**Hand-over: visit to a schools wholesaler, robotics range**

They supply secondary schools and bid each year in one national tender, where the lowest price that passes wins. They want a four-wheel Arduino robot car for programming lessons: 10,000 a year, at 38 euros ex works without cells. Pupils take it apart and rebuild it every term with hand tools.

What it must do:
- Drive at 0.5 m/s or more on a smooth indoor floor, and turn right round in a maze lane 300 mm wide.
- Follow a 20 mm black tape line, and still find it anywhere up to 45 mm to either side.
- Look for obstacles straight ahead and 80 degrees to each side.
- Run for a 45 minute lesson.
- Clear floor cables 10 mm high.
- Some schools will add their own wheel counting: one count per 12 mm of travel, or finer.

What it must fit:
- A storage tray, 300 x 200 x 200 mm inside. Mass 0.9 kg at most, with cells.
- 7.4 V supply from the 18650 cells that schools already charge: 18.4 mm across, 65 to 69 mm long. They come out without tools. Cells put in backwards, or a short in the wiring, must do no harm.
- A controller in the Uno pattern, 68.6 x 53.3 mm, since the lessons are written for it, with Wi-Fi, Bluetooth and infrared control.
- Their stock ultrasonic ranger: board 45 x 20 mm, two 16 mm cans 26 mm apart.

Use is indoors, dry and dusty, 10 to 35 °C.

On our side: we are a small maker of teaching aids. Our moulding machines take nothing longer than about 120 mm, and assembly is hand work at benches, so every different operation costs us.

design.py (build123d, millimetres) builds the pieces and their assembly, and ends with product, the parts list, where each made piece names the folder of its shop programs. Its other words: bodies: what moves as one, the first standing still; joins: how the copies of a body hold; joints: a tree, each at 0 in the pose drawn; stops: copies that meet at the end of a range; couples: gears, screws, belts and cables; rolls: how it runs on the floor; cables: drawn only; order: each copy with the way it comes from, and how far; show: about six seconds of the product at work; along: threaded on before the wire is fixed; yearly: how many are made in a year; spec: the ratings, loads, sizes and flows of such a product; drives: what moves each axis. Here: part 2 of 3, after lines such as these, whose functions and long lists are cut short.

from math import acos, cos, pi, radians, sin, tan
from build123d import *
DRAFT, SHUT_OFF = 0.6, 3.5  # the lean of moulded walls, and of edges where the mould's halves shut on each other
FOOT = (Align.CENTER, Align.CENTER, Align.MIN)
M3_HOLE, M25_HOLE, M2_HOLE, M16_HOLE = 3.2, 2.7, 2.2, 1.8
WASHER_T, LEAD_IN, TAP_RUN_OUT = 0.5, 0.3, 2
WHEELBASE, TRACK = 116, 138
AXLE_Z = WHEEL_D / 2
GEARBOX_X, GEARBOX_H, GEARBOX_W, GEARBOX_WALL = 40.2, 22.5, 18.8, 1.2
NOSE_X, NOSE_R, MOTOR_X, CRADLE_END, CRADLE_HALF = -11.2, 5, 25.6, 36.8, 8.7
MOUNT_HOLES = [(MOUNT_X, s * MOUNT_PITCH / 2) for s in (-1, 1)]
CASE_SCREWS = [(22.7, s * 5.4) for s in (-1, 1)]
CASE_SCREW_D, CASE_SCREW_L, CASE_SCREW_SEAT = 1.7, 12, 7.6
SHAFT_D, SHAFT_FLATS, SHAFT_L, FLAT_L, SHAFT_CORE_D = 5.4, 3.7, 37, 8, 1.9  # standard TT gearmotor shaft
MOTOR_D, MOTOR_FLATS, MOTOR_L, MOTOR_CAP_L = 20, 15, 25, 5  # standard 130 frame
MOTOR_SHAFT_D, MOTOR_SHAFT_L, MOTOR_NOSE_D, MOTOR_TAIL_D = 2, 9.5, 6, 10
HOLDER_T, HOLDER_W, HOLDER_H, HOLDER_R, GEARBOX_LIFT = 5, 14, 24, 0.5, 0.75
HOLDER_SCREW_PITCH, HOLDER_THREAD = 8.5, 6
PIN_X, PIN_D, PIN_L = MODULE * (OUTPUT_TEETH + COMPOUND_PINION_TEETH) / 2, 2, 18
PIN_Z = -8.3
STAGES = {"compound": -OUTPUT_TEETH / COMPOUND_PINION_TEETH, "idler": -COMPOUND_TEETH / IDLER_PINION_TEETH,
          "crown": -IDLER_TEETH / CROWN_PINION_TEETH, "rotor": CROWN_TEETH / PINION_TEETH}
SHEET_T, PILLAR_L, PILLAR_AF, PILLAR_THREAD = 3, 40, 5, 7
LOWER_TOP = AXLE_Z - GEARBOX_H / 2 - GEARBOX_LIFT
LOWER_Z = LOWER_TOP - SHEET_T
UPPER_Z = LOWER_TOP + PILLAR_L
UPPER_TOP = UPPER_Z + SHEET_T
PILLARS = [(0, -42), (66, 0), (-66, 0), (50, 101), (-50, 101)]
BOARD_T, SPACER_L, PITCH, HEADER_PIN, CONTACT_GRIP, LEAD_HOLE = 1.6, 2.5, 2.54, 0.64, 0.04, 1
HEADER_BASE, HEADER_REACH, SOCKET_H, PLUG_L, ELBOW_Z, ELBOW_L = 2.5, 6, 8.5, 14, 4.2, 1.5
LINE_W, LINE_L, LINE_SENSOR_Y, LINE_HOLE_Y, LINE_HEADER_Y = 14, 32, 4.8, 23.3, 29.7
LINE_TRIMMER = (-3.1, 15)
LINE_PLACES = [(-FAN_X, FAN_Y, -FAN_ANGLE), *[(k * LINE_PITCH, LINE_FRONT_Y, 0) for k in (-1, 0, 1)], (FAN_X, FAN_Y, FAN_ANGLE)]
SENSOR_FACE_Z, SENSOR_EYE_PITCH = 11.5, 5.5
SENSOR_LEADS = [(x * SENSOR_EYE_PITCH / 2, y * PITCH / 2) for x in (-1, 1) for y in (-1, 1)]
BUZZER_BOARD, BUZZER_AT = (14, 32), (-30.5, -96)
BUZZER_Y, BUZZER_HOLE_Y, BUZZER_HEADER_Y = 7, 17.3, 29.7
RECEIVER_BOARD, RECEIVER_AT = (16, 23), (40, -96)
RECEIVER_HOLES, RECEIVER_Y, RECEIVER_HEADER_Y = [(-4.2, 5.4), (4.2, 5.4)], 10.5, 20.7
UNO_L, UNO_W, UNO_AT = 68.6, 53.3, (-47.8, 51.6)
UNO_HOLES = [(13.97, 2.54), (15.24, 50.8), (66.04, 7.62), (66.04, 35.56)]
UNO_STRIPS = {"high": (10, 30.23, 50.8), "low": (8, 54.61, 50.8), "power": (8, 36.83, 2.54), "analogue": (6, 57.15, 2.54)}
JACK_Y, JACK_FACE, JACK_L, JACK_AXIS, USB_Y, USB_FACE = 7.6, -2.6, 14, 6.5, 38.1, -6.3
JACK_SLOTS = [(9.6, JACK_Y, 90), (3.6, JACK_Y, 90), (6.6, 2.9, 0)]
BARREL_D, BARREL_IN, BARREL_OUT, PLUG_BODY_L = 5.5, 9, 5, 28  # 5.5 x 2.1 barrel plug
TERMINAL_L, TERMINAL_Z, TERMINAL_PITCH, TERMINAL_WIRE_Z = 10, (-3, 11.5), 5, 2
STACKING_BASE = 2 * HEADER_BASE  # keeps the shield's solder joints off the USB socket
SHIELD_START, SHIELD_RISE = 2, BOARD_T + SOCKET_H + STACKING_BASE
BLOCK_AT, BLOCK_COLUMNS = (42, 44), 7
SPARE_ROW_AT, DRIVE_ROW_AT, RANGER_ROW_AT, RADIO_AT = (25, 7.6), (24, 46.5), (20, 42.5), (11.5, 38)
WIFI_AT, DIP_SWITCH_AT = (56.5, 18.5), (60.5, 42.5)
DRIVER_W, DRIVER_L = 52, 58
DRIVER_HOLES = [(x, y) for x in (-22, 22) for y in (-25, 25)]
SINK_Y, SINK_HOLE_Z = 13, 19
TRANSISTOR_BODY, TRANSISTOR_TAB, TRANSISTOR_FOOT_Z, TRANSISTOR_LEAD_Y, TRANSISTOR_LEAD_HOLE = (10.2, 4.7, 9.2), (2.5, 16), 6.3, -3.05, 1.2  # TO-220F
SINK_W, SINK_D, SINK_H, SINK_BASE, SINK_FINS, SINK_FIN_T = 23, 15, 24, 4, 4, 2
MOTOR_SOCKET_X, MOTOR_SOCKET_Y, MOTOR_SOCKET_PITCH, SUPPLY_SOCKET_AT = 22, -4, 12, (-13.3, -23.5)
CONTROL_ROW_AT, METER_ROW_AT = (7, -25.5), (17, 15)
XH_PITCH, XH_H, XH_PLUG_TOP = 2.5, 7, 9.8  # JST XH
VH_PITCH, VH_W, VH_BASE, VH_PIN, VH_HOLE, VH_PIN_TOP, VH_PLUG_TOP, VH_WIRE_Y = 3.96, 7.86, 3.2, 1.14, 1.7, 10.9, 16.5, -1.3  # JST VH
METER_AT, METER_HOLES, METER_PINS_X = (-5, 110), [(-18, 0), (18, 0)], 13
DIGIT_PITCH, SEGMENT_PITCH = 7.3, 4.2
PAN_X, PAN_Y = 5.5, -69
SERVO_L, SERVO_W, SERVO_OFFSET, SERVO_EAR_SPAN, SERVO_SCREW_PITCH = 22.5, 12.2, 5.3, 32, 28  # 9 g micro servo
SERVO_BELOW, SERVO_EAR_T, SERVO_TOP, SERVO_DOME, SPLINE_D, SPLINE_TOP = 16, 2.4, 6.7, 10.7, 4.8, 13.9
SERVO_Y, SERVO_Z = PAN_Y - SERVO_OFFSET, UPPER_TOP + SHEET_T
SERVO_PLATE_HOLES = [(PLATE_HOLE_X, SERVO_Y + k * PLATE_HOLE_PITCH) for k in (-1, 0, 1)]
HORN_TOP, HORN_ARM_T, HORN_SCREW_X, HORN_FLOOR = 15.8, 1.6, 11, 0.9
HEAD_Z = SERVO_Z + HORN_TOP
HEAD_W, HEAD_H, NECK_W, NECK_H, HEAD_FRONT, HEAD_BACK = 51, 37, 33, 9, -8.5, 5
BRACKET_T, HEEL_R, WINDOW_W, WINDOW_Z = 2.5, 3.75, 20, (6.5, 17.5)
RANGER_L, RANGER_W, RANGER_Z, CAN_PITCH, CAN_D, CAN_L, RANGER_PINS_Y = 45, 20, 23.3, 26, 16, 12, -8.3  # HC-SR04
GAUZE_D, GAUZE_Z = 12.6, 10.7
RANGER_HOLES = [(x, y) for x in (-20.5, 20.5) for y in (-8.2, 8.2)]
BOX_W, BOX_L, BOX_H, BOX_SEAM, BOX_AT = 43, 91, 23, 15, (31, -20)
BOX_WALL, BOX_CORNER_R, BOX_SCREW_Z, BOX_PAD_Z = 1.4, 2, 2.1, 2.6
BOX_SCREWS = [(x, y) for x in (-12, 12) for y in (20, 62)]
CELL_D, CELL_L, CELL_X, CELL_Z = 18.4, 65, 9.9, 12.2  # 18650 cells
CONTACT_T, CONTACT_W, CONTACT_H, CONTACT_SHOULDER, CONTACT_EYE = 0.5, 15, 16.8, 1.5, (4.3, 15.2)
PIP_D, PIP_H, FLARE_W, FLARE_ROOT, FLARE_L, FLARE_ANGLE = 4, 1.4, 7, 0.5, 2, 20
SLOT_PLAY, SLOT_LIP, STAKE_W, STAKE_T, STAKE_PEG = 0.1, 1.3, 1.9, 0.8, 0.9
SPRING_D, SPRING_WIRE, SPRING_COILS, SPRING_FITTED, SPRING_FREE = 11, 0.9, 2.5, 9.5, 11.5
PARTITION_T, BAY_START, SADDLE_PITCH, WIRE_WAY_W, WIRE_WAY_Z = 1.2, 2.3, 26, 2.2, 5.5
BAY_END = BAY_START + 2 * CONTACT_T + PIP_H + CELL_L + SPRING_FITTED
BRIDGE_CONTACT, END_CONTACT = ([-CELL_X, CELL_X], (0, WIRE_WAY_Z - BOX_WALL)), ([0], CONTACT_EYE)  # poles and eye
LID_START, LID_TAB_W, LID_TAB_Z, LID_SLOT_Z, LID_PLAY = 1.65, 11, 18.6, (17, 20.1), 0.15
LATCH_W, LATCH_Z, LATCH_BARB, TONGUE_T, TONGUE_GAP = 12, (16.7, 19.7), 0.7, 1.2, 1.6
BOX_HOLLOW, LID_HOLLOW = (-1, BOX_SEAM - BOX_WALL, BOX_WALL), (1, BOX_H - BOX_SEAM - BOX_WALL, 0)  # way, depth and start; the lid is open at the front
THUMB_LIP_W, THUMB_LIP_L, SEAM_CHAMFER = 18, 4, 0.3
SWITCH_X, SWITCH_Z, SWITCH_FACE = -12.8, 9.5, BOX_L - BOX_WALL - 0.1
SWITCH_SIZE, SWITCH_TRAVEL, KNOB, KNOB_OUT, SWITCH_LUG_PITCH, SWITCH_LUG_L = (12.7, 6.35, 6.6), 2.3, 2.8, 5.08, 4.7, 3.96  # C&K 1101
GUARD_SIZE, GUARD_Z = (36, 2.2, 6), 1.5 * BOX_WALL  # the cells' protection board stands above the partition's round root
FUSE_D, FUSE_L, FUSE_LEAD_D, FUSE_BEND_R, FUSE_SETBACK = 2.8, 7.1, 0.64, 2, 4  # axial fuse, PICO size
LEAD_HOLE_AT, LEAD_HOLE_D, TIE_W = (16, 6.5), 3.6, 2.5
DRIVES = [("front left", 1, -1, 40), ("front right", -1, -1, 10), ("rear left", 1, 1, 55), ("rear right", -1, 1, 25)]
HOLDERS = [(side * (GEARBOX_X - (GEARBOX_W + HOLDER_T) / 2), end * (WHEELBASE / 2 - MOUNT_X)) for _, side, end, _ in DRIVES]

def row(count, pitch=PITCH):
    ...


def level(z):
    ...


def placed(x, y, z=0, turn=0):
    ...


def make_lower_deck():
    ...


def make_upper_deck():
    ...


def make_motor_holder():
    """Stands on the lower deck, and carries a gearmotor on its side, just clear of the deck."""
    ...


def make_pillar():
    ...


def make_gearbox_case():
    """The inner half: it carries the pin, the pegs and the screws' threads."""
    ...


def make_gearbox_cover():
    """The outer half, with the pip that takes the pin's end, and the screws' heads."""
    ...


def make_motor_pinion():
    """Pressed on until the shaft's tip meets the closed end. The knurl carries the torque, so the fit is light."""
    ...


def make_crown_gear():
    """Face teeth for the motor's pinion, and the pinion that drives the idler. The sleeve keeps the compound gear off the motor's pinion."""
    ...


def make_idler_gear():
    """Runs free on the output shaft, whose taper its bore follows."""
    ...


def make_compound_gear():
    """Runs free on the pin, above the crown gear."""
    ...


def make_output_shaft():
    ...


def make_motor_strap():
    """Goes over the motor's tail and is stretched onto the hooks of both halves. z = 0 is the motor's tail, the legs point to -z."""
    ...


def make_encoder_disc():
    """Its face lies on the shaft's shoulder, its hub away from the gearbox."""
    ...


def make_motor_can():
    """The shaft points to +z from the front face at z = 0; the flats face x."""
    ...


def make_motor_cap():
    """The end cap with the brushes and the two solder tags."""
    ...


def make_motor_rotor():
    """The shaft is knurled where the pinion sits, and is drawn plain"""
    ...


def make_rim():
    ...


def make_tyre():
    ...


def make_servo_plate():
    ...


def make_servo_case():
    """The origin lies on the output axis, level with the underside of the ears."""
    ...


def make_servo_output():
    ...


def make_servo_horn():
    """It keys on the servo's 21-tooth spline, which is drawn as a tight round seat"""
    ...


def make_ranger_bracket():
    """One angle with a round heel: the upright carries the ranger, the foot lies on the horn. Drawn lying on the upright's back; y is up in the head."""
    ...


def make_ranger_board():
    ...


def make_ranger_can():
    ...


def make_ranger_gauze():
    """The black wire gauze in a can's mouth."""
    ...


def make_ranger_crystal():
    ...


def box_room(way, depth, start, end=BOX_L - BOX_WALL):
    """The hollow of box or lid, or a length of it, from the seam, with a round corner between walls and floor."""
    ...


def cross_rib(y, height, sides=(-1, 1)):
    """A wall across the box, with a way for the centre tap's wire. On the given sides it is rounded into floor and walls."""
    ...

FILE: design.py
def box_tail():
    """The middle of the rear wall; its y points into the box."""
    return placed(0, BOX_L, 0, 180)


def box_plan(start, end):
    """The outline at the seam, between two places along the box."""
    with BuildSketch() as sketch:
        RectangleRounded(BOX_W, BOX_L, BOX_CORNER_R, align=(Align.CENTER, Align.MIN))
        with Locations((0, start)):
            Rectangle(BOX_W, end - start, align=(Align.CENTER, Align.MIN), mode=Mode.INTERSECT)
    return sketch.sketch


def tongue_outline():
    """The tongue and the window behind it narrow toward the barb."""
    with BuildSketch(Plane.XZ) as sketch:
        Trapezoid(LATCH_W, LATCH_Z[1], 90 - SHUT_OFF, align=(Align.CENTER, Align.MIN))
    return sketch.sketch


def latch_window():
    """The cavity's steel comes up through the floor here, and forms the barb's ramp."""
    outline = tongue_outline()
    with BuildPart() as window:
        with BuildSketch(Plane.YZ):
            ramp_top = LATCH_Z[0] + LATCH_BARB
            Polygon((BOX_WALL - 0.18, 0), (BOX_WALL + TONGUE_GAP + 0.18, 0), (BOX_WALL + TONGUE_GAP, ramp_top - TONGUE_GAP), (BOX_WALL, ramp_top), align=None)
        extrude(amount=LATCH_W / 2, both=True)
        extrude(outline, amount=LATCH_W, both=True, mode=Mode.INTERSECT)
    return window.part


def lid_slot(length=2 * BOX_WALL):
    """The slot in the front wall that the lid's tab hooks into."""
    with BuildPart() as slot:
        with Locations((0, BOX_WALL + 0.1, LID_SLOT_Z[0])):
            Box(LID_TAB_W + 2 * LID_PLAY, length, LID_SLOT_Z[1] - LID_SLOT_Z[0], align=(Align.CENTER, Align.MAX, Align.MIN))
    return slot.part


def contact_edges(offset):
    """Where the contacts' side edges stand, so far out from the cells' axes: x and y, and the ways to the nearer side wall and to the cell."""
    return [(side * (CELL_X + offset), y, side, way) for side in (-1, 1) for y, way in ((BAY_START, 1), (BAY_END, -1))]


def knob_notch():
    with BuildPart() as notch:
        with BuildSketch(level(SWITCH_Z - KNOB / 2 - 0.4)):
            with Locations((SWITCH_X, BOX_L - 1)):
                Rectangle(KNOB + SWITCH_TRAVEL + 1.2, 3)
        extrude(amount=BOX_SEAM, taper=-SHUT_OFF)
    return notch.part


def make_battery_box(staked=True):
    """As moulded it has four pegs, which are heat-staked over the contacts' shoulders."""
    room, window, taper, notch, slot = box_room(*BOX_HOLLOW), latch_window(), tongue_outline(), knob_notch(), lid_slot()
    inner_w, groove, plan, front = BOX_W - 2 * BOX_WALL, CONTACT_T + SLOT_PLAY, box_plan(0, BOX_L), box_plan(0, BOX_WALL)
    switch_back, switch_under = SWITCH_FACE - SWITCH_SIZE[1], SWITCH_Z - SWITCH_SIZE[2] / 2
    outer_edges, inner_edges = contact_edges(CONTACT_W / 2), contact_edges(-CONTACT_W / 2)[1::2]
    partition_back = cross_rib(BAY_END + PARTITION_T / 2, BOX_SEAM, sides=[1])
    saddles = [cross_rib((BAY_START + BAY_END) / 2 + y, CELL_Z - 2) for y in row(2, SADDLE_PITCH)]
    with BuildPart() as box:
        extrude(level(BOX_SEAM) * plan, amount=-BOX_SEAM, taper=DRAFT)
        add(room, mode=Mode.SUBTRACT)
        # The front wall rises to the top of the lid
        extrude(level(BOX_SEAM) * front, amount=BOX_H - BOX_SEAM, taper=DRAFT)
        add(slot, mode=Mode.SUBTRACT)
        # Ribs and a partition back the contacts, whose edges slide down slots; the centre tap's wire has a way through
        with BuildSketch(level(BOX_WALL)):
            with Locations((0, BAY_START - PARTITION_T / 2)), GridLocations(2 * CELL_X, 0, 2, 1), GridLocations(PIP_D + 4, 0, 2, 1):
                Rectangle(1.2, PARTITION_T)
            with Locations((0, BAY_END + PARTITION_T / 2)):
                Rectangle(inner_w + 0.4, PARTITION_T)
                Rectangle(WIRE_WAY_W, PARTITION_T, mode=Mode.SUBTRACT)
            for x, y, side, way in [*outer_edges, *[(x, y, -side, way) for x, y, side, way in inner_edges]]:
                with Locations((x, y + way * (groove + 1 - PARTITION_T) / 2)):
                    Rectangle(2 * SLOT_LIP, PARTITION_T + groove + 1)
                with Locations((x + side * (SLOT_PLAY - SLOT_LIP) / 2, y + way * groove / 2)):
                    Rectangle(SLOT_LIP + SLOT_PLAY, groove, mode=Mode.SUBTRACT)
        extrude(amount=BOX_SEAM - BOX_WALL, taper=DRAFT)
        add(partition_back)
        head = 2 * SLOT_LIP - 0.15
        length, height = (head, STAKE_T) if staked else (STAKE_PEG, STAKE_T * head / STAKE_PEG)
        with Locations(*[(x + side * (head - 0.15 - length) / 2, y + way * groove / 2, BOX_SEAM) for x, y, side, way in outer_edges]):
            Box(length, STAKE_W, height, align=FOOT)
        # Two saddles under the cells
        with BuildPart():
            add(saddles)
            with Locations(Plane.XZ * Pos(0, CELL_Z, -BOX_L / 2)), GridLocations(2 * CELL_X, 0, 2, 1):
                Cylinder(CELL_D / 2 + 0.05, BOX_L, mode=Mode.SUBTRACT)
        # Two ribs carry the switch and back it up; its knob looks out through a notch
        with BuildSketch(level(BOX_WALL)):
            with Locations((SWITCH_X, switch_back - 1.5)), GridLocations(SWITCH_LUG_PITCH, 0, 2, 1):
                Rectangle(1.3, SWITCH_SIZE[1] + 2, align=(Align.CENTER, Align.MIN))
        extrude(amount=switch_under + 3 - BOX_WALL, taper=DRAFT)
        with Locations((SWITCH_X, switch_back, switch_under)):
            Box(SWITCH_SIZE[0], SWITCH_SIZE[1] + 0.03, BOX_H, align=(Align.CENTER, Align.MIN, Align.MIN), mode=Mode.SUBTRACT)
        add(notch, mode=Mode.SUBTRACT)
        with Locations(Pos(LEAD_HOLE_AT[0], BOX_L, LEAD_HOLE_AT[1]) * Rot(90, 0, 0)):
            Cylinder(LEAD_HOLE_D / 2, 4, mode=Mode.SUBTRACT)
        # Pads for the countersunk screws; the heads lie sunk, where no cell can touch them
        with Locations(level(BOX_WALL)), Locations(*BOX_SCREWS):
            Cone(5.6, 5, BOX_PAD_Z - BOX_WALL, align=FOOT)
        with Locations(level(BOX_PAD_Z)), Locations(*BOX_SCREWS):
            CounterSinkHole(M3_HOLE / 2, 3.4 + BOX_PAD_Z - BOX_SCREW_Z, counter_sink_angle=90)
        # A sprung tongue holds the lid's tail. Its barb has a 45 degree ramp underneath, and lets go at a thumb's 5 to 12 N
        with BuildPart(mode=Mode.PRIVATE) as tongue:
            face, tip, ramp_top = BOX_WALL + TONGUE_GAP, BOX_WALL, LATCH_Z[0] + LATCH_BARB
            with BuildSketch(Plane.YZ):
                Polygon((face, BOX_WALL), (face + TONGUE_T + 0.2, BOX_WALL), (face + TONGUE_T, LATCH_Z[1]), (tip + 1.1, LATCH_Z[1]), (tip, ramp_top + 0.4),
                        (tip, ramp_top), (face, ramp_top - TONGUE_GAP), align=None)
            extrude(amount=LATCH_W / 2, both=True)
            extrude(taper, amount=LATCH_W, both=True, mode=Mode.INTERSECT)
        with Locations(box_tail()):
            add(tongue.part)
            add(window, mode=Mode.SUBTRACT)
    return box.part


def latch_eye(length=5):
    """The window in the lid's tail that the barb springs into."""
    with BuildPart() as eye:
        with Locations((0, BOX_WALL + LATCH_BARB + 0.4, LATCH_Z[0])):
            Box(LATCH_W + 2 * LID_PLAY, length, LATCH_Z[1] - LATCH_Z[0] + 0.3, align=(Align.CENTER, Align.MAX, Align.MIN))
    return eye.part


def make_battery_lid():
    """Its tab hooks into the box's front wall, and its tail snaps down; a thumb under the lip lifts it again."""
    room, ceiling, plan, eye = box_room(*LID_HOLLOW), BOX_H - BOX_WALL, box_plan(LID_START, BOX_L), latch_eye()
    with BuildPart() as lid:
        extrude(level(BOX_SEAM) * plan, amount=BOX_H - BOX_SEAM, taper=DRAFT)
        fillet([e for e in lid.edges().group_by(Axis.Z)[-1] if e.center().Y > BOX_CORNER_R + 1], 0.8)
        chamfer([e for e in lid.edges().group_by(Axis.Z)[0] if e.center().Y > BOX_CORNER_R + 1], SEAM_CHAMFER)
        add(room, mode=Mode.SUBTRACT)
        with BuildSketch(Plane.YZ):
            top, root = LID_SLOT_Z[1] - LID_PLAY, LID_START + 0.1
            Polygon((0.4, LID_TAB_Z), (root + 1.1, LID_TAB_Z), (root + 1.2, ceiling), (root, ceiling), (root - 0.05, top), (0.7, top), (0.4, top - LEAD_IN), align=None)
        extrude(amount=LID_TAB_W / 2, both=True)
        # Two feet reach down inside the rear wall, so that the tab can't slide out of its slot
        feet = [(x, BOX_L - BOX_WALL - LID_PLAY) for x in (SWITCH_X, -SWITCH_X)]
        with BuildSketch(level(BOX_SEAM)), Locations(*feet):
            Rectangle(8, 2.2)
        extrude(amount=ceiling - BOX_SEAM + 0.2, taper=-DRAFT)
        with BuildSketch(level(BOX_SEAM)), Locations(*feet):
            Rectangle(8, 1.1, align=(Align.CENTER, Align.MAX))
        extrude(amount=-1.7, taper=5)
        # A pad inside the tail with the barb's window, and the lip for the thumb
        with BuildSketch(level(BOX_SEAM)), Locations(box_tail() * Pos(0, BOX_WALL)):
            Rectangle(LATCH_W + 3, 2 * LATCH_BARB)
        extrude(amount=ceiling - BOX_SEAM + 0.2, taper=-DRAFT)
        with BuildSketch(level(BOX_SEAM + SEAM_CHAMFER)) as lip:
            with Locations((0, BOX_L - 1)):
                Rectangle(THUMB_LIP_W, THUMB_LIP_L + 1, align=(Align.CENTER, Align.MIN))
            fillet(lip.vertices().group_by(Axis.Y)[-1], 2)
        extrude(amount=LATCH_Z[0] - BOX_SEAM - SEAM_CHAMFER)
        with Locations(box_tail()):
            add(eye, mode=Mode.SUBTRACT)
    return lid.part


def contact_side(poles):
    """One side edge of a contact, from its foot over the shoulder to its top."""
    edge, shoulder = poles[-1] + CONTACT_W / 2, BOX_SEAM - BOX_WALL
    return [(edge - 0.5, 0), (edge, 0.5), (edge, shoulder), (edge - CONTACT_SHOULDER, shoulder), (edge - CONTACT_SHOULDER, CONTACT_H)]


def contact_plate(poles, eye):
    """At each pole a pip, which meets a cell's cap or centres a spring, and above it a flare that leads the cell in. A wire is soldered into the eye."""
    side = contact_side(poles)
    with BuildPart() as plate:
        with BuildSketch():
            Polygon(*side, *[(-x, y) for x, y in reversed(side)], align=None)
            with Locations(eye):
                Circle(LEAD_HOLE / 2, mode=Mode.SUBTRACT)
        extrude(amount=CONTACT_T)
        for z, mode in ((CONTACT_T, Mode.ADD), (0, Mode.SUBTRACT)):
            with Locations(*[(x, CELL_Z - BOX_WALL, z) for x in poles]):
                Cone(PIP_D / 2 + PIP_H, PIP_D / 2, PIP_H, align=FOOT, mode=mode)
        with BuildSketch(*[Plane.YZ.offset(x) for x in poles]):
            with BuildLine():
                root = Line((CONTACT_H, CONTACT_T / 2), (CONTACT_H + FLARE_ROOT, CONTACT_T / 2))
                knee = JernArc(root @ 1, root % 1, 1.5 * CONTACT_T, -FLARE_ANGLE)
                PolarLine(knee @ 1, FLARE_L, -FLARE_ANGLE)
            trace(line_width=CONTACT_T)
        extrude(amount=FLARE_W / 2, both=True)
    return plate.part


def make_bridge_contact():
    """Puts the two cells in series"""
    return contact_plate(*BRIDGE_CONTACT)


def make_end_contact():
    """One for each end of the pair of cells"""
    return contact_plate(*END_CONTACT)


def make_contact_spring():
    with BuildPart() as spring:
        Cylinder(SPRING_D / 2, SPRING_FITTED, align=FOOT)
        Cylinder(SPRING_D / 2 - SPRING_WIRE, SPRING_FITTED, align=FOOT, mode=Mode.SUBTRACT)
    return spring.part


def make_cell():
    with BuildPart() as cell:
        Cylinder(CELL_D / 2, CELL_L - 1.2, align=FOOT)
        chamfer(cell.edges().filter_by(GeomType.CIRCLE), 0.45)
        Cylinder(3.3, CELL_L, align=FOOT)
    return cell.part


def make_switch_body():
    """The origin is the middle of its face, which looks toward +y; the lugs point up"""
    with BuildPart() as body:
        Box(*SWITCH_SIZE, align=(Align.CENTER, Align.MAX, Align.CENTER))
        with Locations(*[(x, -SWITCH_SIZE[1] / 2, SWITCH_SIZE[2] / 2) for x in row(3, SWITCH_LUG_PITCH)]):
            Box(0.76, 2, SWITCH_LUG_L, align=FOOT)
        Box(KNOB + SWITCH_TRAVEL, 7, KNOB + 0.1, mode=Mode.SUBTRACT)
    return body.part


def make_switch_knob():
    with BuildPart() as knob:
        with Locations((0, KNOB_OUT, 0)):
            Box(KNOB, KNOB_OUT + 3.45, KNOB, align=(Align.CENTER, Align.MAX, Align.CENTER))
    return knob.part


def make_protection_board():
    """Cuts the cells off when they are flat or shorted. It stands on its edge, with its back on y = 0"""
    length, thickness, height = GUARD_SIZE
    with BuildPart() as board:
        Box(length, 1, height, align=(Align.CENTER, Align.MIN, Align.MIN))
        with Locations((0, 1, 2.4)), GridLocations(7, 0, 3, 1):
            Box(4.4, thickness - 1, 3, align=(Align.CENTER, Align.MIN, Align.CENTER))
    return board.part


def make_fuse():
    """One lead is bent into the plus contact's eye, at the origin; the body lies along x"""
    with BuildPart() as fuse:
        with BuildLine():
            FilletPolyline((0, -CONTACT_T), (0, FUSE_SETBACK), (FUSE_SETBACK + FUSE_L + 1, FUSE_SETBACK), radius=FUSE_BEND_R)
        with BuildSketch(Plane.XZ.offset(CONTACT_T)):
            Circle(FUSE_LEAD_D / 2)
        sweep()
        with Locations(Plane.YZ.offset(FUSE_SETBACK) * Pos(FUSE_SETBACK, 0)):
            Cylinder(FUSE_D / 2, FUSE_L, align=FOOT)
    return fuse.part


def make_cable_tie():
    """Drawn tight round the box's two leads, inside their hole: it takes a pull off the solder joints"""
    with BuildPart() as tie:
        with BuildSketch():
            SlotOverall(5.1, 3.5)
            with Locations((0, 2.6)):
                Rectangle(4.4, 3.4)
            SlotOverall(3.1, 1.5, mode=Mode.SUBTRACT)
        extrude(amount=TIE_W)
    return tie.part


# ---------------------------------------------------------------- bare boards

def bare_board(outline, holes=(), hole_d=M3_HOLE, leads=()):
    with BuildPart() as board:
        with BuildSketch():
            add(outline)
            for at, d in [*((at, hole_d) for at in holes), *((at, LEAD_HOLE) for at in leads)]:
                with Locations(at):
                    Circle(d / 2, mode=Mode.SUBTRACT)
        extrude(amount=BOARD_T)
    return board.part


def card(width, length):
    with BuildSketch() as sketch:
        with Locations((0, length / 2)):
            RectangleRounded(width, length, 1)
    return sketch.sketch


def uno_outline(start):
    with BuildSketch() as sketch:
        step = UNO_L - PITCH
        Polygon((start, 0), (step + 1, 0), (UNO_L, 1.5), (UNO_L, 38), (step, 40.5), (step, UNO_W - 1.5), (step - 1.5, UNO_W), (start, UNO_W), align=None)
        fillet(sketch.vertices(), 1)
    return sketch.sketch


def make_line_board():
    return bare_board(card(LINE_W, LINE_L), [(0, LINE_HOLE_Y)], leads=[(x, LINE_SENSOR_Y + y) for x, y in SENSOR_LEADS])


def make_buzzer_board():
    return bare_board(card(*BUZZER_BOARD), [(0, BUZZER_HOLE_Y)])


def make_receiver_board():
    return bare_board(card(*RECEIVER_BOARD), RECEIVER_HOLES, leads=[(x, RECEIVER_Y) for x in row(3)])


def make_controller_board():
    with BuildSketch() as outline:
        add(uno_outline(0))
        with Locations(*[placed(x, y, 0, turn) for x, y, turn in JACK_SLOTS]):
            SlotOverall(3, 1, mode=Mode.SUBTRACT)
    return bare_board(outline.sketch, UNO_HOLES, M25_HOLE)


def make_shield_board():
    return bare_board(uno_outline(SHIELD_START))


def make_driver_board():
    with BuildSketch() as outline:
        RectangleRounded(DRIVER_W, DRIVER_L, 1)
        with Locations(SUPPLY_SOCKET_AT), GridLocations(VH_PITCH, 0, 2, 1):
            Circle(VH_HOLE / 2, mode=Mode.SUBTRACT)
        with Locations((0, SINK_Y + TRANSISTOR_LEAD_Y)), GridLocations(PITCH, 0, 3, 1):
            Circle(TRANSISTOR_LEAD_HOLE / 2, mode=Mode.SUBTRACT)
    return bare_board(outline.sketch, DRIVER_HOLES)


def make_heat_sink():
    """An extruded comb; the guard transistor is screwed to its face at y = 0"""
    with BuildPart() as sink:
        with BuildSketch() as section:
            Rectangle(SINK_W, SINK_BASE, align=(Align.CENTER, Align.MIN))
            with Locations(*[(x, 0) for x in row(SINK_FINS, (SINK_W - SINK_FIN_T) / (SINK_FINS - 1))]):
                Rectangle(SINK_FIN_T, SINK_D, align=(Align.CENTER, Align.MIN))
            fillet(section.vertices(), 0.5)
        extrude(amount=SINK_H)
        with Locations(Plane((0, 0, SINK_HOLE_Z), z_dir=(0, 1, 0))):
            Cylinder(1.5, SINK_BASE + 1, align=FOOT, mode=Mode.SUBTRACT)
    return sink.part


# ---------------------------------------------------------------- bought parts on the boards; each stands on z = 0

def make_pin_row(count, rows=1, base=HEADER_BASE):
    with BuildPart() as header:
        Box(count * PITCH - 0.1, rows * PITCH - 0.1, base, align=FOOT)
        with GridLocations(PITCH, PITCH, count, rows):
            Box(HEADER_PIN, HEADER_PIN, base + HEADER_REACH, align=FOOT)
    return header.part


def make_elbow_row(count):
    """A header whose pins bend over toward +y."""
    with BuildPart() as header:
        Box(count * PITCH - 0.1, PITCH - 0.1, HEADER_BASE, align=FOOT)
        with GridLocations(PITCH, 0, count, 1):
            Box(HEADER_PIN, HEADER_PIN, ELBOW_Z + HEADER_PIN / 2, align=FOOT)
        with Locations((0, 0, ELBOW_Z)), GridLocations(PITCH, 0, count, 1):
            Box(HEADER_PIN, ELBOW_L + HEADER_REACH, HEADER_PIN, align=(Align.CENTER, Align.MIN, Align.CENTER))
    return header.part


def make_socket_strip(count):
    with BuildPart() as strip:
        Box(count * PITCH - 0.6, PITCH - 0.1, SOCKET_H, align=FOOT)
        with Locations((0, 0, SOCKET_H - HEADER_REACH - 0.3)), GridLocations(PITCH, 0, count, 1):
            Box(HEADER_PIN - CONTACT_GRIP, HEADER_PIN, SOCKET_H, align=FOOT, mode=Mode.SUBTRACT)
    return strip.part


def make_jumper_plug(count):
    """The pins enter at z = 0, the wires leave at the top."""
    with BuildPart() as plug:
        Box(count * PITCH - 0.04, PITCH - 0.1, PLUG_L, align=FOOT)
        with GridLocations(PITCH, 0, count, 1):
            Box(HEADER_PIN - CONTACT_GRIP, HEADER_PIN, HEADER_REACH + 0.3, align=FOOT, mode=Mode.SUBTRACT)
        with Locations((0, 0, PLUG_L)), GridLocations(PITCH, 0, count, 1):
            Box(1.7, 1.7, 1, mode=Mode.SUBTRACT)
        with Locations((0, PITCH / 2, 5)), GridLocations(PITCH, 0, count, 1):
            Box(1.4, 0.8, 2.4, mode=Mode.SUBTRACT)
    return plug.part


def make_trimmer():
    with BuildPart() as trimmer:
        Box(6.6, 7, 4.8, align=FOOT)
        chamfer(trimmer.edges().filter_by(Axis.Z), 0.3)
        with BuildSketch(level(4.8)):
            Circle(1.7)
            Circle(1.45, mode=Mode.SUBTRACT)
            Rectangle(2.3, 0.6)
            Rectangle(0.6, 2.3)
        extrude(amount=-0.7, mode=Mode.SUBTRACT)
    return trimmer.part


def make_reflex_sensor():
    """Hangs under its board on four leads; z = 0 is the board's underside."""
    face = SENSOR_FACE_Z - LOWER_TOP - SPACER_L
    with BuildPart() as sensor:
        with Locations((0, 0, face + 1.4)):
            Box(10.2, 5.8, 5.6, align=FOOT)
        with Locations((0, 0, face)):
            Box(1, 5.8, 2, align=FOOT)
        with Locations((0, 0, face + 1.5)), GridLocations(SENSOR_EYE_PITCH, 0, 2, 1):
            Sphere(1.45)
        with Locations(level(face + 7)), Locations(*SENSOR_LEADS):
            Cylinder(LEAD_HOLE / 2 - 0.05, BOARD_T + 0.6 - face - 7, align=FOOT)
    return sensor.part


def make_buzzer():
    with BuildPart() as buzzer:
        Cylinder(6, 9.5, align=FOOT)
        fillet(buzzer.edges().sort_by(Axis.Z)[-1], 0.5)
        with Locations((0, 0, 9.5)):
            Hole(1.1, 2)
    return buzzer.part

def make_receiver():
    """The infrared receiver in its tin cage; it looks toward -y."""
    with BuildPart() as receiver:
        with Locations((0, 0, 4)):
            Box(6.8, 3.6, 7.6, align=FOOT)
        fillet(receiver.edges().filter_by(Axis.Y), 0.6)
        with BuildSketch(Plane.XZ.offset(1.8)):
            with Locations((0, 8.2)):
                Circle(2.6)
                for angle in (-45, 45):
                    Rectangle(6, 0.6, rotation=angle, mode=Mode.SUBTRACT)
        extrude(amount=-0.8, mode=Mode.SUBTRACT)
        with Locations(*[(x, 0, -BOARD_T - 0.6) for x in row(3)]):
            Cylinder(LEAD_HOLE / 2 - 0.05, BOARD_T + 4.6, align=FOOT)
    return receiver.part


def make_guard_transistor():
    """All the motors' current passes it. Its TO-220F case is insulated; the back of the tab lies on y = 0"""
    with BuildPart() as guard:
        with Locations((0, 0, TRANSISTOR_FOOT_Z)):
            for size in (TRANSISTOR_BODY, (TRANSISTOR_BODY[0], *TRANSISTOR_TAB)):
                Box(*size, align=(Align.CENTER, Align.MAX, Align.MIN))
        with Locations((0, TRANSISTOR_LEAD_Y, -BOARD_T - 0.6)), GridLocations(PITCH, 0, 3, 1):
            Cylinder(TRANSISTOR_LEAD_HOLE / 2 - 0.05, BOARD_T + 0.6 + TRANSISTOR_FOOT_Z, align=FOOT)
        with Locations(Plane.XZ * Pos(0, SINK_HOLE_Z)):
            Cylinder(M3_HOLE / 2, TRANSISTOR_TAB[0], align=FOOT, mode=Mode.SUBTRACT)
    return guard.part


def make_xh_socket():
    with BuildPart() as socket:
        Box(7.4, 5.7, XH_H, align=FOOT)
        with Locations((0, 0, 2)):
            Box(5.8, 4.1 - CONTACT_GRIP, XH_H, align=FOOT, mode=Mode.SUBTRACT)
        with Locations((0, -2.5, 3)):
            Box(2, 1, XH_H, align=FOOT, mode=Mode.SUBTRACT)
    return socket.part


def make_xh_plug():
    with BuildPart() as plug:
        with Locations((0, 0, 2)):
            Box(5.8, 4.1, XH_PLUG_TOP - 2, align=FOOT)
        with Locations((0, 0, XH_PLUG_TOP - 0.8)):
            Box(7.3, 4.1, 0.8, align=FOOT)
        # Key
        with Locations((0, -2.3, 3.2)):
            Box(1.7, 0.8, 4, align=FOOT)
        with Locations((0, 0, XH_PLUG_TOP)), GridLocations(XH_PITCH, 0, 2, 1):
            Box(1.9, 2.6, 1, mode=Mode.SUBTRACT)
    return plug.part


def make_vh_socket():
    """Two posts, and the wall that the plug's latch keys on"""
    with BuildPart() as socket:
        with Locations((0, 2)):
            Box(VH_W, 6.8, VH_BASE, align=(Align.CENTER, Align.MAX, Align.MIN))
            Box(5.46, 1.7, 9.4, align=(Align.CENTER, Align.MIN, Align.MIN))
        with GridLocations(VH_PITCH, 0, 2, 1):
            Box(VH_PIN, VH_PIN, VH_PIN_TOP, align=FOOT)
    return socket.part


def make_vh_plug():
    with BuildPart() as plug:
        with BuildSketch(Plane.YZ):
            Polygon((1.9, 10), (3.8, 10), (3.8, 6), (4.8, 6), (4.8, 15), (3.8, 15), (3.8, 12), (1.9, 12), align=None)
        extrude(amount=2, both=True)
        with Locations((0, VH_WIRE_Y, VH_BASE)):
            Box(VH_W, 6.4, VH_PLUG_TOP - VH_BASE, align=FOOT)
        with GridLocations(VH_PITCH, 0, 2, 1):
            Box(VH_PIN - CONTACT_GRIP, VH_PIN, VH_PIN_TOP + 0.3, align=FOOT, mode=Mode.SUBTRACT)
        with Locations((0, VH_WIRE_Y, VH_PLUG_TOP)), GridLocations(VH_PITCH, 0, 2, 1):
            Box(3, 4.4, 1, mode=Mode.SUBTRACT)
    return plug.part


def make_power_jack():
    """Its mouth lies on x = 0 and looks toward -x."""
    with BuildPart() as jack:
        with BuildSketch(Plane.YZ):
            Rectangle(9, JACK_AXIS, align=(Align.CENTER, Align.MIN))
            with Locations((0, JACK_AXIS)):
                Circle(4)
        extrude(amount=JACK_L)
        Box(3.4, 9, 10.7, align=(Align.MIN, Align.CENTER, Align.MIN))
        with Locations(Plane.YZ * Pos(0, JACK_AXIS)):
            Cylinder((BARREL_D - CONTACT_GRIP) / 2, BARREL_IN, align=FOOT, mode=Mode.SUBTRACT)
    return jack.part


def make_barrel_plug():
    """Along y, from the jack's mouth."""
    with BuildPart() as plug:
        with Locations(Plane((0, -BARREL_IN, 0), z_dir=(0, 1, 0))):
            Cylinder(BARREL_D / 2, BARREL_IN + BARREL_OUT, align=FOOT)
        with Locations(Plane((0, BARREL_OUT, 0), z_dir=(0, 1, 0))):
            Cone(4.6, 5.4, PLUG_BODY_L - 12, align=FOOT)
        with BuildSketch(Plane.XZ.offset(-BARREL_OUT - PLUG_BODY_L)):
            RectangleRounded(13.5, 12.5, 2)
        extrude(amount=12)
    return plug.part


def make_plug_terminal():
    """The green screw terminal on the barrel plug's end."""
    bottom, top = TERMINAL_Z
    with BuildPart() as terminal:
        with BuildSketch(Plane.YZ):
            Polygon((0, bottom), (TERMINAL_L, bottom), (TERMINAL_L, top - 6), (TERMINAL_L - 0.8, top), (2.6, top), (1.8, top - 3), (0, top - 5), align=None)
        extrude(amount=TERMINAL_PITCH, both=True)
        with Locations((0, 5.9, top)), GridLocations(TERMINAL_PITCH, 0, 2, 1):
            Hole(1.8, 2)
        with Locations((0, TERMINAL_L, TERMINAL_WIRE_Z)), GridLocations(TERMINAL_PITCH, 0, 2, 1):
            Box(3.4, 2, 4, mode=Mode.SUBTRACT)
    return terminal.part


def make_wifi_module():
    """ESP-12; the aerial points to +y."""
    with BuildPart() as module:
        Box(16, 24, 0.8, align=FOOT)
        with Locations((0, -3, 0.8)):
            Box(12, 15, 2.4, align=FOOT)
        fillet(module.edges().group_by(Axis.Z)[-1], 0.3)
    return module.part


def make_dip_switch():
    with BuildPart() as switch:
        Box(7, 9.8, 5.5, align=FOOT)
        with Locations((0, 0, 5.5)), GridLocations(PITCH, 0, 2, 1):
            with Locations((0, 1)):
                Box(1.5, 2.4, 2, mode=Mode.SUBTRACT)
    return switch.part


def make_radio_module():
    """The Bluetooth module stands in its socket; z = 0 is the socket's top."""
    with BuildPart() as module:
        with Locations((0, 0, -HEADER_REACH)), GridLocations(PITCH, 0, 4, 1):
            Box(HEADER_PIN, HEADER_PIN, HEADER_REACH, align=FOOT)
        Box(4 * PITCH, PITCH, HEADER_BASE, align=FOOT)
        with Locations((0, -1.8, 1)):
            Box(16, 1.2, 36.5, align=FOOT)
        with Locations((0, -0.8, 10)):
            Box(13, 0.8, 27, align=FOOT)
        with Locations((0, 0, 17), (0, 0, 25)):
            Box(6.5, 1, 6, align=FOOT)
    return module.part


def make_meter_board():
    with BuildPart() as board:
        with BuildSketch():
            RectangleRounded(43, 16, 1.5)
            with Locations(*METER_HOLES):
                Circle(M3_HOLE / 2, mode=Mode.SUBTRACT)
        extrude(amount=BOARD_T)
        with Locations(placed(METER_PINS_X, 0, BOARD_T, 90)):
            add(make_pin_row(3))
    return board.part


def make_meter_display():
    """Three digits of seven segments."""
    with BuildPart() as display:
        Box(22.5, 14, 7.2, align=FOOT)
        with BuildSketch(level(7.2)):
            for x in row(3, DIGIT_PITCH):
                with Locations((x, 0)), GridLocations(0, SEGMENT_PITCH, 1, 3):
                    Rectangle(3, 0.8)
                with Locations((x, 0)), GridLocations(SEGMENT_PITCH, SEGMENT_PITCH, 2, 2):
                    Rectangle(0.8, 3)
        extrude(amount=-0.3, mode=Mode.SUBTRACT)
    return display.part


# ---------------------------------------------------------------- fasteners

def cross_recess(d, top):
    with BuildPart() as recess:
        with BuildSketch(level(top)):
            Rectangle(d, d / 4)
            Rectangle(d / 4, d)
        extrude(amount=-0.4 * d)
    return recess.part


def make_pan_screw(d, length, tapping=False):
    head_d, head_h = (1.9 * d, 0.83 * d) if tapping else {1.6: (3.2, 1.3), 2: (4, 1.6), 2.5: (5, 2.1), 3: (5.6, 2.4)}[d]
    point, tip_r = (0.8 * d, 0.1 * d) if tapping else (0.12 * d, 0.38 * d)
    recess = cross_recess(d, head_h)
    with BuildPart() as screw:
        with BuildSketch(Plane.XZ) as section:
            Polygon((0, -length), (tip_r, -length), (d / 2, point - length), (d / 2, 0), (head_d / 2, 0), (head_d / 2, head_h), (0, head_h), align=None)
            fillet(section.vertices().group_by(Axis.X)[-1].sort_by(Axis.Y)[-1], 0.55 * head_h)
        revolve(axis=Axis.Z)
        add(recess, mode=Mode.SUBTRACT)
    return screw.part


def make_countersunk_screw(length):
    with BuildPart() as screw:
        with BuildSketch(Plane.XZ):
            Polygon((0, -length), (1.2, -length), (1.5, 0.3 - length), (1.5, -1.86), (3.36, 0), (0, 0), align=None)
        revolve(axis=Axis.Z)
        with BuildSketch():
            RegularPolygon(1, 6, major_radius=False)
        extrude(amount=-1.3, mode=Mode.SUBTRACT)
    return screw.part


NUTS = {1.6: (3.2, 1.3), 2: (4, 1.6), 2.5: (5, 2), 3: (5.5, 2.4)}


def make_nut(d):
    flats, height = NUTS[d]
    with BuildPart() as nut:
        with BuildSketch():
            RegularPolygon(flats / 2, 6, major_radius=False)
        extrude(amount=height)
        with BuildSketch(Plane.XZ):
            edge = 0.06 * flats
            Polygon((d / 2, 0), (flats / 2, 0), (0.6 * flats, edge), (0.6 * flats, height - edge), (flats / 2, height), (d / 2, height), align=None)
        revolve(axis=Axis.Z, mode=Mode.INTERSECT)
    return nut.part


def make_lock_nut(d):
    """ISO 10511: a nut with a nylon ring in its collar."""
    (flats, height), nut = NUTS[d], make_nut(d)
    with BuildPart() as locking:
        add(nut)
        with BuildSketch(Plane.XZ):
            top = {2: 2.2, 2.5: 2.75, 3: 4}[d]
            Polygon((d / 2, height), (flats / 2 - 0.15, height), (0.4 * flats, top), (d / 2, top), align=None)
        revolve(axis=Axis.Z)
    return locking.part


def make_wave_washer():
    """DIN 137, drawn pressed flat."""
    with BuildPart() as washer:
        Cylinder(3.5, WASHER_T, align=FOOT)
        Cylinder(M3_HOLE / 2, WASHER_T, align=FOOT, mode=Mode.SUBTRACT)
    return washer.part


def make_spacer(bore, d):
    with BuildPart() as spacer:
        Cylinder(d / 2, SPACER_L, align=FOOT)
        Cylinder(bore / 2, SPACER_L, align=FOOT, mode=Mode.SUBTRACT)
    return spacer.part


def make_gear_pin():
    with BuildPart() as pin:
        Cylinder(PIN_D / 2, PIN_L, align=FOOT)
        chamfer(pin.edges().filter_by(GeomType.CIRCLE), LEAD_IN)
    return pin.part


# ---------------------------------------------------------------- where things stand

FLIP = Rot(180, 0, 0)
ON_BOARD = Pos(0, 0, BOARD_T)
GEARBOXES = [Location(Plane((side * GEARBOX_X, end * WHEELBASE / 2, AXLE_Z), x_dir=(0, -end, 0), z_dir=(side, 0, 0))) for _, side, end, _ in DRIVES]
MOTORS = [at * Pos(MOTOR_X, 0, 0) * Rot(0, -90, 0) * Rot(0, 0, 180) for at in GEARBOXES]
SHAFT_TURNS = [-side * (spoke + end * 90) for _, side, end, spoke in DRIVES]
SHAFTS = [at * Rot(0, 0, turn) for at, turn in zip(GEARBOXES, SHAFT_TURNS)]
WHEELS = [at * Pos(0, 0, TRACK / 2 - GEARBOX_X) for at in SHAFTS]
LINES = [placed(x, y, LOWER_TOP + SPACER_L, turn) for x, y, turn in LINE_PLACES]
DRIVER = Pos(0, 0, LOWER_TOP + SPACER_L)
BUZZER, RECEIVER, METER = (Pos(*at, UPPER_TOP + SPACER_L) for at in (BUZZER_AT, RECEIVER_AT, METER_AT))
UNO = placed(*UNO_AT, UPPER_TOP + SPACER_L, -90)
SHIELD = UNO * Pos(0, 0, SHIELD_RISE)
BOX = Pos(*BOX_AT, UPPER_TOP)
SERVO, HEAD = Pos(PAN_X, PAN_Y, SERVO_Z), Pos(PAN_X, PAN_Y, HEAD_Z)
BRACKET = HEAD * Pos(0, HEAD_FRONT + BRACKET_T, 0) * Rot(90, 0, 0)
RANGER = BRACKET * Pos(0, RANGER_Z, BRACKET_T + SPACER_L)
BARREL = Pos((UNO * Pos(JACK_FACE, JACK_Y, BOARD_T + JACK_AXIS)).position)
TERMINAL = BARREL * Pos(0, BARREL_OUT + PLUG_BODY_L, 0)
SINK = DRIVER * Pos(0, SINK_Y, BOARD_T)
SWITCH = BOX * Pos(SWITCH_X, SWITCH_FACE, SWITCH_Z)
GUARD, FUSE = BOX * Pos(0, BAY_END + PARTITION_T, GUARD_Z), BOX * Pos(CONTACT_EYE[0] - CELL_X, BAY_END, BOX_WALL + CONTACT_EYE[1])

# The underside of a board at each of its M3 holes
BOARD_FEET = [*[at * Pos(0, LINE_HOLE_Y) for at in LINES], *[DRIVER * Pos(at) for at in DRIVER_HOLES], BUZZER * Pos(0, BUZZER_HOLE_Y),
              *[RECEIVER * Pos(at) for at in RECEIVER_HOLES], *[METER * Pos(at) for at in METER_HOLES]]
UNO_FEET = [UNO * Pos(at) for at in UNO_HOLES]
UNDER_DECK = Pos(0, 0, -SPACER_L - SHEET_T) * FLIP
# Each foot's screw and nut; the driver's screws come up from below, so that no nut hangs between the axles
FIXINGS = [(at * UNDER_DECK, at * ON_BOARD) if 5 <= k < 9 else (at * ON_BOARD, at * UNDER_DECK) for k, at in enumerate(BOARD_FEET)]
PILLAR_ENDS = [*[Pos(*at, LOWER_Z) * FLIP for at in PILLARS], *[Pos(*at, UPPER_TOP) for at in PILLARS]]
HOLDER_FEET = [Pos(x, y + offset, LOWER_Z) * FLIP for x, y in HOLDERS for offset in row(2, HOLDER_SCREW_PITCH)]
SERVO_SCREWS = [Pos(PAN_X, SERVO_Y + y, SERVO_Z) for y in row(2, SERVO_SCREW_PITCH)]

# Headers, and the plugs on them
ELBOW = Pos(0, ELBOW_L, ELBOW_Z) * Rot(-90, 0, 0) * Rot(0, 0, 180)
UPRIGHT = Pos(0, 0, HEADER_BASE)
LINE_HEADERS = [at * Pos(0, LINE_HEADER_Y, BOARD_T) for at in LINES]
BUZZER_HEADER, RECEIVER_HEADER = BUZZER * Pos(0, BUZZER_HEADER_Y, BOARD_T), RECEIVER * Pos(0, RECEIVER_HEADER_Y, BOARD_T)
BLOCK, SPARE_ROW, DRIVE_ROW, RANGER_ROW, RADIO = (SHIELD * Pos(*at, BOARD_T) for at in (BLOCK_AT, SPARE_ROW_AT, DRIVE_ROW_AT, RANGER_ROW_AT, RADIO_AT))
CONTROL_ROW, METER_ROW = DRIVER * Pos(*CONTROL_ROW_AT, BOARD_T), DRIVER * placed(*METER_ROW_AT, BOARD_T, 90)
LINE_PLUGS = [at * Pos(-PITCH / 2, 0, 0) * ELBOW for at in LINE_HEADERS]
BLOCK_PLUGS = [BLOCK * placed(x, 0, HEADER_BASE, 90) for x in row(BLOCK_COLUMNS)]
BUZZER_PLUGS = [BUZZER_HEADER * ELBOW, SPARE_ROW * Pos(-PITCH / 2, 0, HEADER_BASE)]
RECEIVER_PLUG = RECEIVER_HEADER * ELBOW
METER_PLUGS = [METER * placed(METER_PINS_X, 0, BOARD_T + HEADER_BASE, 90), METER_ROW * UPRIGHT]
RANGER_PLUGS = [RANGER * Pos(0, RANGER_PINS_Y) * FLIP * UPRIGHT, RANGER_ROW * UPRIGHT]
CONTROL_PLUGS = [DRIVE_ROW * UPRIGHT, CONTROL_ROW * UPRIGHT]
XH_PLACES = [(side * MOTOR_SOCKET_X, MOTOR_SOCKET_Y - end * MOTOR_SOCKET_PITCH / 2, 90 * side) for _, side, end, _ in DRIVES]
XH_SOCKETS = [DRIVER * placed(x, y, BOARD_T, turn) for x, y, turn in XH_PLACES]
SUPPLY_SOCKET = DRIVER * Pos(*SUPPLY_SOCKET_AT, BOARD_T)


def geared(k, last):
    """How far a gear of drive k stands turned, given where its wheel stands."""
    turn = SHAFT_TURNS[k]
    for stage, ratio in STAGES.items():
        turn *= ratio
        if stage == last:
            return turn % 360


def strip_place(board, name):
    return board * Pos(*UNO_STRIPS[name][1:])


if __name__ == "__main__":
    holder, pillar, rim, tyre = make_motor_holder(), make_pillar(), make_rim(), make_tyre()
    case, cover, strap, disc, pin = make_gearbox_case(), make_gearbox_cover(), make_motor_strap(), make_encoder_disc(), make_gear_pin()
    pinion, crown, idler, compound, shaft = make_motor_pinion(), make_crown_gear(), make_idler_gear(), make_compound_gear(), make_output_shaft()
    can, cap, rotor = make_motor_can(), make_motor_cap(), make_motor_rotor()
    line_board, trimmer, sensor, elbow_4, elbow_3 = make_line_board(), make_trimmer(), make_reflex_sensor(), make_elbow_row(4), make_elbow_row(3)
    plug_3, plug_4, plug_6, xh_socket, xh_plug = make_jumper_plug(3), make_jumper_plug(4), make_jumper_plug(6), make_xh_socket(), make_xh_plug()
    socket_8, stacking_8, pins_6 = make_socket_strip(8), make_pin_row(8, base=STACKING_BASE), make_pin_row(6)
    end_contact, spring, cell, ranger_can, gauze = make_end_contact(), make_contact_spring(), make_cell(), make_ranger_can(), make_ranger_gauze()
    m3x8, m3x12, m3x30, m25x12, m2x8, m16x6, m16x10 = (make_pan_screw(*size) for size in ((3, 8), (3, 12), (3, 30), (2.5, 12), (2, 8), (1.6, 6), (1.6, 10)))
    case_screw, box_screw, washer = make_pan_screw(CASE_SCREW_D, CASE_SCREW_L, True), make_countersunk_screw(10), make_wave_washer()
    m3, m25, m2, m16 = make_lock_nut(3), make_lock_nut(2.5), make_lock_nut(2), make_nut(1.6)
    spacer, small_spacer = make_spacer(M3_HOLE, 5), make_spacer(M16_HOLE, 3.2)
    rotors = [at * Rot(0, 0, -geared(k, "rotor")) for k, at in enumerate(MOTORS)]
    forward, backward = Rot(90, 0, 0), Rot(-90, 0, 0)
    assembly = Compound(children=[
        Pos(0, 0, LOWER_Z) * make_lower_deck(),  # Lower deck-1
        Pos(0, 0, UPPER_Z) * make_upper_deck(),  # Upper deck-1
        *[Pos(*at, LOWER_TOP) * pillar for at in PILLARS],  # Pillar
        *[at * washer for at in PILLAR_ENDS + HOLDER_FEET],  # Wave washer
        *[at * Pos(0, 0, WASHER_T) * m3x8 for at in PILLAR_ENDS],  # Pillar screw
        *[Pos(*at, LOWER_TOP) * holder for at in HOLDERS],  # Motor holder
        *[at * Pos(0, 0, WASHER_T) * m3x8 for at in HOLDER_FEET],  # Holder screw
        *[at * Pos(*hole, GEARBOX_W / 2) * m3x30 for at in GEARBOXES for hole in MOUNT_HOLES],  # Motor screw
        *[at * placed(*hole, -GEARBOX_W / 2 - HOLDER_T) * FLIP * m3 for at in GEARBOXES for hole in MOUNT_HOLES],  # Motor nut
        *[at * FLIP * case for at in GEARBOXES],  # Gearbox case
        *[at * cover for at in GEARBOXES],  # Gearbox cover
        *[at * Pos(*hole, CASE_SCREW_SEAT) * case_screw for at in GEARBOXES for hole in CASE_SCREWS],  # Gearbox screw
        *[at * Pos(PIN_X, 0, PIN_Z) * pin for at in GEARBOXES],  # Gear pin
        *[at * can for at in MOTORS],  # Motor can
        *[at * cap for at in MOTORS],  # Motor end cap
        *[at * rotor for at in rotors],  # Motor rotor
        *[at * Pos(0, 0, MOTOR_SHAFT_L) * FLIP * pinion for at in rotors],  # Motor pinion
        *[at * Pos(0, 0, -MOTOR_L) * FLIP * strap for at in MOTORS],  # Motor strap
        *[at * placed(PIN_X, 0, 0, geared(k, "crown")) * crown for k, at in enumerate(GEARBOXES)],  # Crown gear
        *[at * placed(0, 0, 0, geared(k, "idler")) * idler for k, at in enumerate(GEARBOXES)],  # Idler gear
        *[at * placed(PIN_X, 0, 0, geared(k, "compound")) * compound for k, at in enumerate(GEARBOXES)],  # Compound gear
        *[at * shaft for at in SHAFTS],  # Output shaft
        *[at * Pos(0, 0, FLAT_L - SHAFT_L / 2) * FLIP * disc for at in SHAFTS],  # Encoder disc
        *[at * rim for at in WHEELS],  # Rim
        *[at * tyre for at in WHEELS],  # Tyre
        *[at * Pos(0, 0, -SPACER_L) * spacer for at in BOARD_FEET + UNO_FEET],  # Board spacer
        *[at * m3x12 for at, _ in FIXINGS],  # Board screw
        *[at * m3 for _, at in FIXINGS],  # Board nut
        *[at * line_board for at in LINES],  # Line board
        *[at * Pos(*LINE_TRIMMER, BOARD_T) * trimmer for at in LINES],  # Trimmer
        *[at * Pos(0, LINE_SENSOR_Y) * sensor for at in LINES],  # Reflex sensor
        *[at * elbow_4 for at in LINE_HEADERS],  # Line header
        DRIVER * make_driver_board(),  # Driver board-1
        SINK * make_guard_transistor(),  # Guard transistor-1
        SINK * make_heat_sink(),  # Heat sink-1
        SINK * Pos(0, -TRANSISTOR_TAB[0], SINK_HOLE_Z) * forward * make_pan_screw(3, 6),  # Sink screw-1
        *[at * xh_socket for at in XH_SOCKETS],  # Motor socket
        *[at * xh_plug for at in XH_SOCKETS],  # Motor plug
        SUPPLY_SOCKET * make_vh_socket(),  # Supply socket-1
        SUPPLY_SOCKET * make_vh_plug(),  # Supply plug-1
        METER_ROW * make_pin_row(3),  # Three pin row-1
        UNO * make_controller_board(),  # Controller board-1
        *[at * ON_BOARD * m25x12 for at in UNO_FEET],  # Controller screw
        *[at * UNDER_DECK * m25 for at in UNO_FEET],  # Controller nut
        strip_place(UNO * ON_BOARD, "high") * make_socket_strip(10),  # Ten way socket-1
        *[strip_place(UNO * ON_BOARD, name) * socket_8 for name in ("low", "power")],  # Eight way socket
        strip_place(UNO * ON_BOARD, "analogue") * make_socket_strip(6),  # Six way socket-1
        UNO * Pos(JACK_FACE, JACK_Y, BOARD_T) * make_power_jack(),  # Power jack-1
        BARREL * make_barrel_plug(),  # Barrel plug-1
        TERMINAL * make_plug_terminal(),  # Plug terminal-1
        SHIELD * make_shield_board(),  # Shield board-1
        strip_place(SHIELD, "high") * FLIP * make_pin_row(10, base=STACKING_BASE),  # Ten stacking row-1
        *[strip_place(SHIELD, name) * FLIP * stacking_8 for name in ("low", "power")],  # Eight stacking row
        strip_place(SHIELD, "analogue") * FLIP * make_pin_row(6, base=STACKING_BASE),  # Six stacking row-1
        SPARE_ROW * make_pin_row(10),  # Ten pin row-1
        *[at * pins_6 for at in (DRIVE_ROW, CONTROL_ROW)],  # Six pin row
        RANGER_ROW * make_pin_row(4),  # Four pin row-1
        BLOCK * make_pin_row(BLOCK_COLUMNS, 3),  # Pin block-1
        RADIO * make_socket_strip(4),  # Four way socket-1
        RADIO * Pos(0, 0, SOCKET_H) * make_radio_module(),  # Bluetooth module-1
        SHIELD * placed(*WIFI_AT, BOARD_T, 180) * make_wifi_module(),  # WiFi module-1
        SHIELD * Pos(*DIP_SWITCH_AT, BOARD_T) * make_dip_switch(),  # Serial switch-1
        BUZZER * make_buzzer_board(),  # Buzzer board-1
        BUZZER * Pos(0, BUZZER_Y, BOARD_T) * make_buzzer(),  # Buzzer-1
        RECEIVER * make_receiver_board(),  # Receiver board-1
        RECEIVER * Pos(0, RECEIVER_Y, BOARD_T) * make_receiver(),  # Infrared receiver-1
        *[at * elbow_3 for at in (BUZZER_HEADER, RECEIVER_HEADER)],  # Angled header
        METER * make_meter_board(),  # Voltmeter board-1
        METER * ON_BOARD * make_meter_display(),  # Voltmeter display-1
        *[at * plug_3 for at in (*LINE_PLUGS, *BLOCK_PLUGS, *BUZZER_PLUGS, RECEIVER_PLUG, *METER_PLUGS)],  # Three way plug
        *[at * plug_4 for at in RANGER_PLUGS],  # Four way plug
        *[at * plug_6 for at in CONTROL_PLUGS],  # Six way plug
        BOX * make_battery_box(),  # Battery box-1
        BOX * make_battery_lid(),  # Battery lid-1
        *[BOX * Pos(*at, BOX_SCREW_Z) * box_screw for at in BOX_SCREWS],  # Box screw
        *[BOX * Pos(*at, -SHEET_T) * FLIP * m3 for at in BOX_SCREWS],  # Box nut
        BOX * placed(0, BAY_START, BOX_WALL, 180) * forward * make_bridge_contact(),  # Bridge contact-1
        *[BOX * Pos(x, BAY_END, BOX_WALL) * forward * end_contact for x in (-CELL_X, CELL_X)],  # End contact
        BOX * Pos(-CELL_X, BAY_START + CONTACT_T, CELL_Z) * backward * spring,  # Contact spring-1
        BOX * Pos(CELL_X, BAY_END - CONTACT_T, CELL_Z) * forward * spring,  # Contact spring-2
        BOX * Pos(-CELL_X, BAY_START + CONTACT_T + SPRING_FITTED, CELL_Z) * backward * cell,  # Cell-1
        BOX * Pos(CELL_X, BAY_END - CONTACT_T - SPRING_FITTED, CELL_Z) * forward * cell,  # Cell-2
        SWITCH * make_switch_body(),  # Switch body-1
        SWITCH * Pos(-SWITCH_TRAVEL / 2, 0, 0) * make_switch_knob(),  # Switch knob-1
        GUARD * make_protection_board(),  # Protection board-1
        FUSE * make_fuse(),  # Fuse-1
        BOX * Pos(LEAD_HOLE_AT[0], BOX_L - BOX_WALL - 0.15, LEAD_HOLE_AT[1]) * forward * make_cable_tie(),  # Cable tie-1
        Pos(0, 0, UPPER_TOP) * make_servo_plate(),  # Servo plate-1
        *[Pos(*at, SERVO_Z) * m3x12 for at in SERVO_PLATE_HOLES],  # Plate screw
        *[Pos(*at, UPPER_Z) * FLIP * m3 for at in SERVO_PLATE_HOLES],  # Plate nut
        SERVO * make_servo_case(),  # Servo case-1
        SERVO * make_servo_output(),  # Servo output-1
        *[at * Pos(0, 0, SERVO_EAR_T) * m2x8 for at in SERVO_SCREWS],  # Servo screw
        *[at * placed(0, 0, -SHEET_T, 30) * FLIP * m2 for at in SERVO_SCREWS],  # Servo nut
        SERVO * make_servo_horn(),  # Servo horn-1
        SERVO * Pos(0, 0, SPLINE_TOP + HORN_FLOOR) * make_pan_screw(2, 5, True),  # Horn screw-1
        BRACKET * make_ranger_bracket(),  # Ranger bracket-1
        *[HEAD * Pos(x, 0, BRACKET_T) * m16x6 for x in (-HORN_SCREW_X, HORN_SCREW_X)],  # Head screw
        *[HEAD * Pos(x, 0, -HORN_ARM_T) * FLIP * m16 for x in (-HORN_SCREW_X, HORN_SCREW_X)],  # Head nut
        RANGER * make_ranger_board(),  # Ranger board-1
        *[RANGER * Pos(x, 0, BOARD_T) * ranger_can for x in row(2, CAN_PITCH)],  # Ranger can
        *[RANGER * Pos(x, 0, BOARD_T + GAUZE_Z) * gauze for x in row(2, CAN_PITCH)],  # Ranger gauze
        RANGER * Pos(0, RANGER_W / 2 - 2.8, BOARD_T) * make_ranger_crystal(),  # Ranger crystal-1
        *[RANGER * Pos(*at, -SPACER_L) * small_spacer for at in RANGER_HOLES],  # Ranger spacer
        *[RANGER * Pos(*at, BOARD_T) * m16x10 for at in RANGER_HOLES],  # Ranger screw
        *[RANGER * Pos(*at, -SPACER_L - BRACKET_T) * FLIP * m16 for at in RANGER_HOLES],  # Ranger nut
    ])


# ---------------------------------------------------------------- product

def copies(name, *numbers):
    return [f"{name}-{n}" for n in numbers]


def span(name, first, last):
    return copies(name, *range(first, last + 1))


def point(at, x=0, y=0, z=0):
    return [round(v, 3) for v in (at * Pos(x, y, z)).position]


def way(at, x=0, y=0, z=1):
    return [round(v, 4) for v in (at * Pos(x, y, z)).position - at.position]


def made(name, material, finish, **more):
    return {name: {"folder": name.lower().replace(" ", "_"), "material": material, "finish": finish, **more}}


def bought(name, what, finish, material, grams, **more):
    return {name: {"bought": what, "finish": finish, "material": material, "grams": grams, **more}}


def put(names, towards, travel=30):
    return {"put": [names] if isinstance(names, str) else names, "from": towards, "travel": travel}


UP, DOWN, AHEAD, BEHIND = [0, 0, 1], [0, 0, -1], [0, -1, 0], [0, 1, 0]
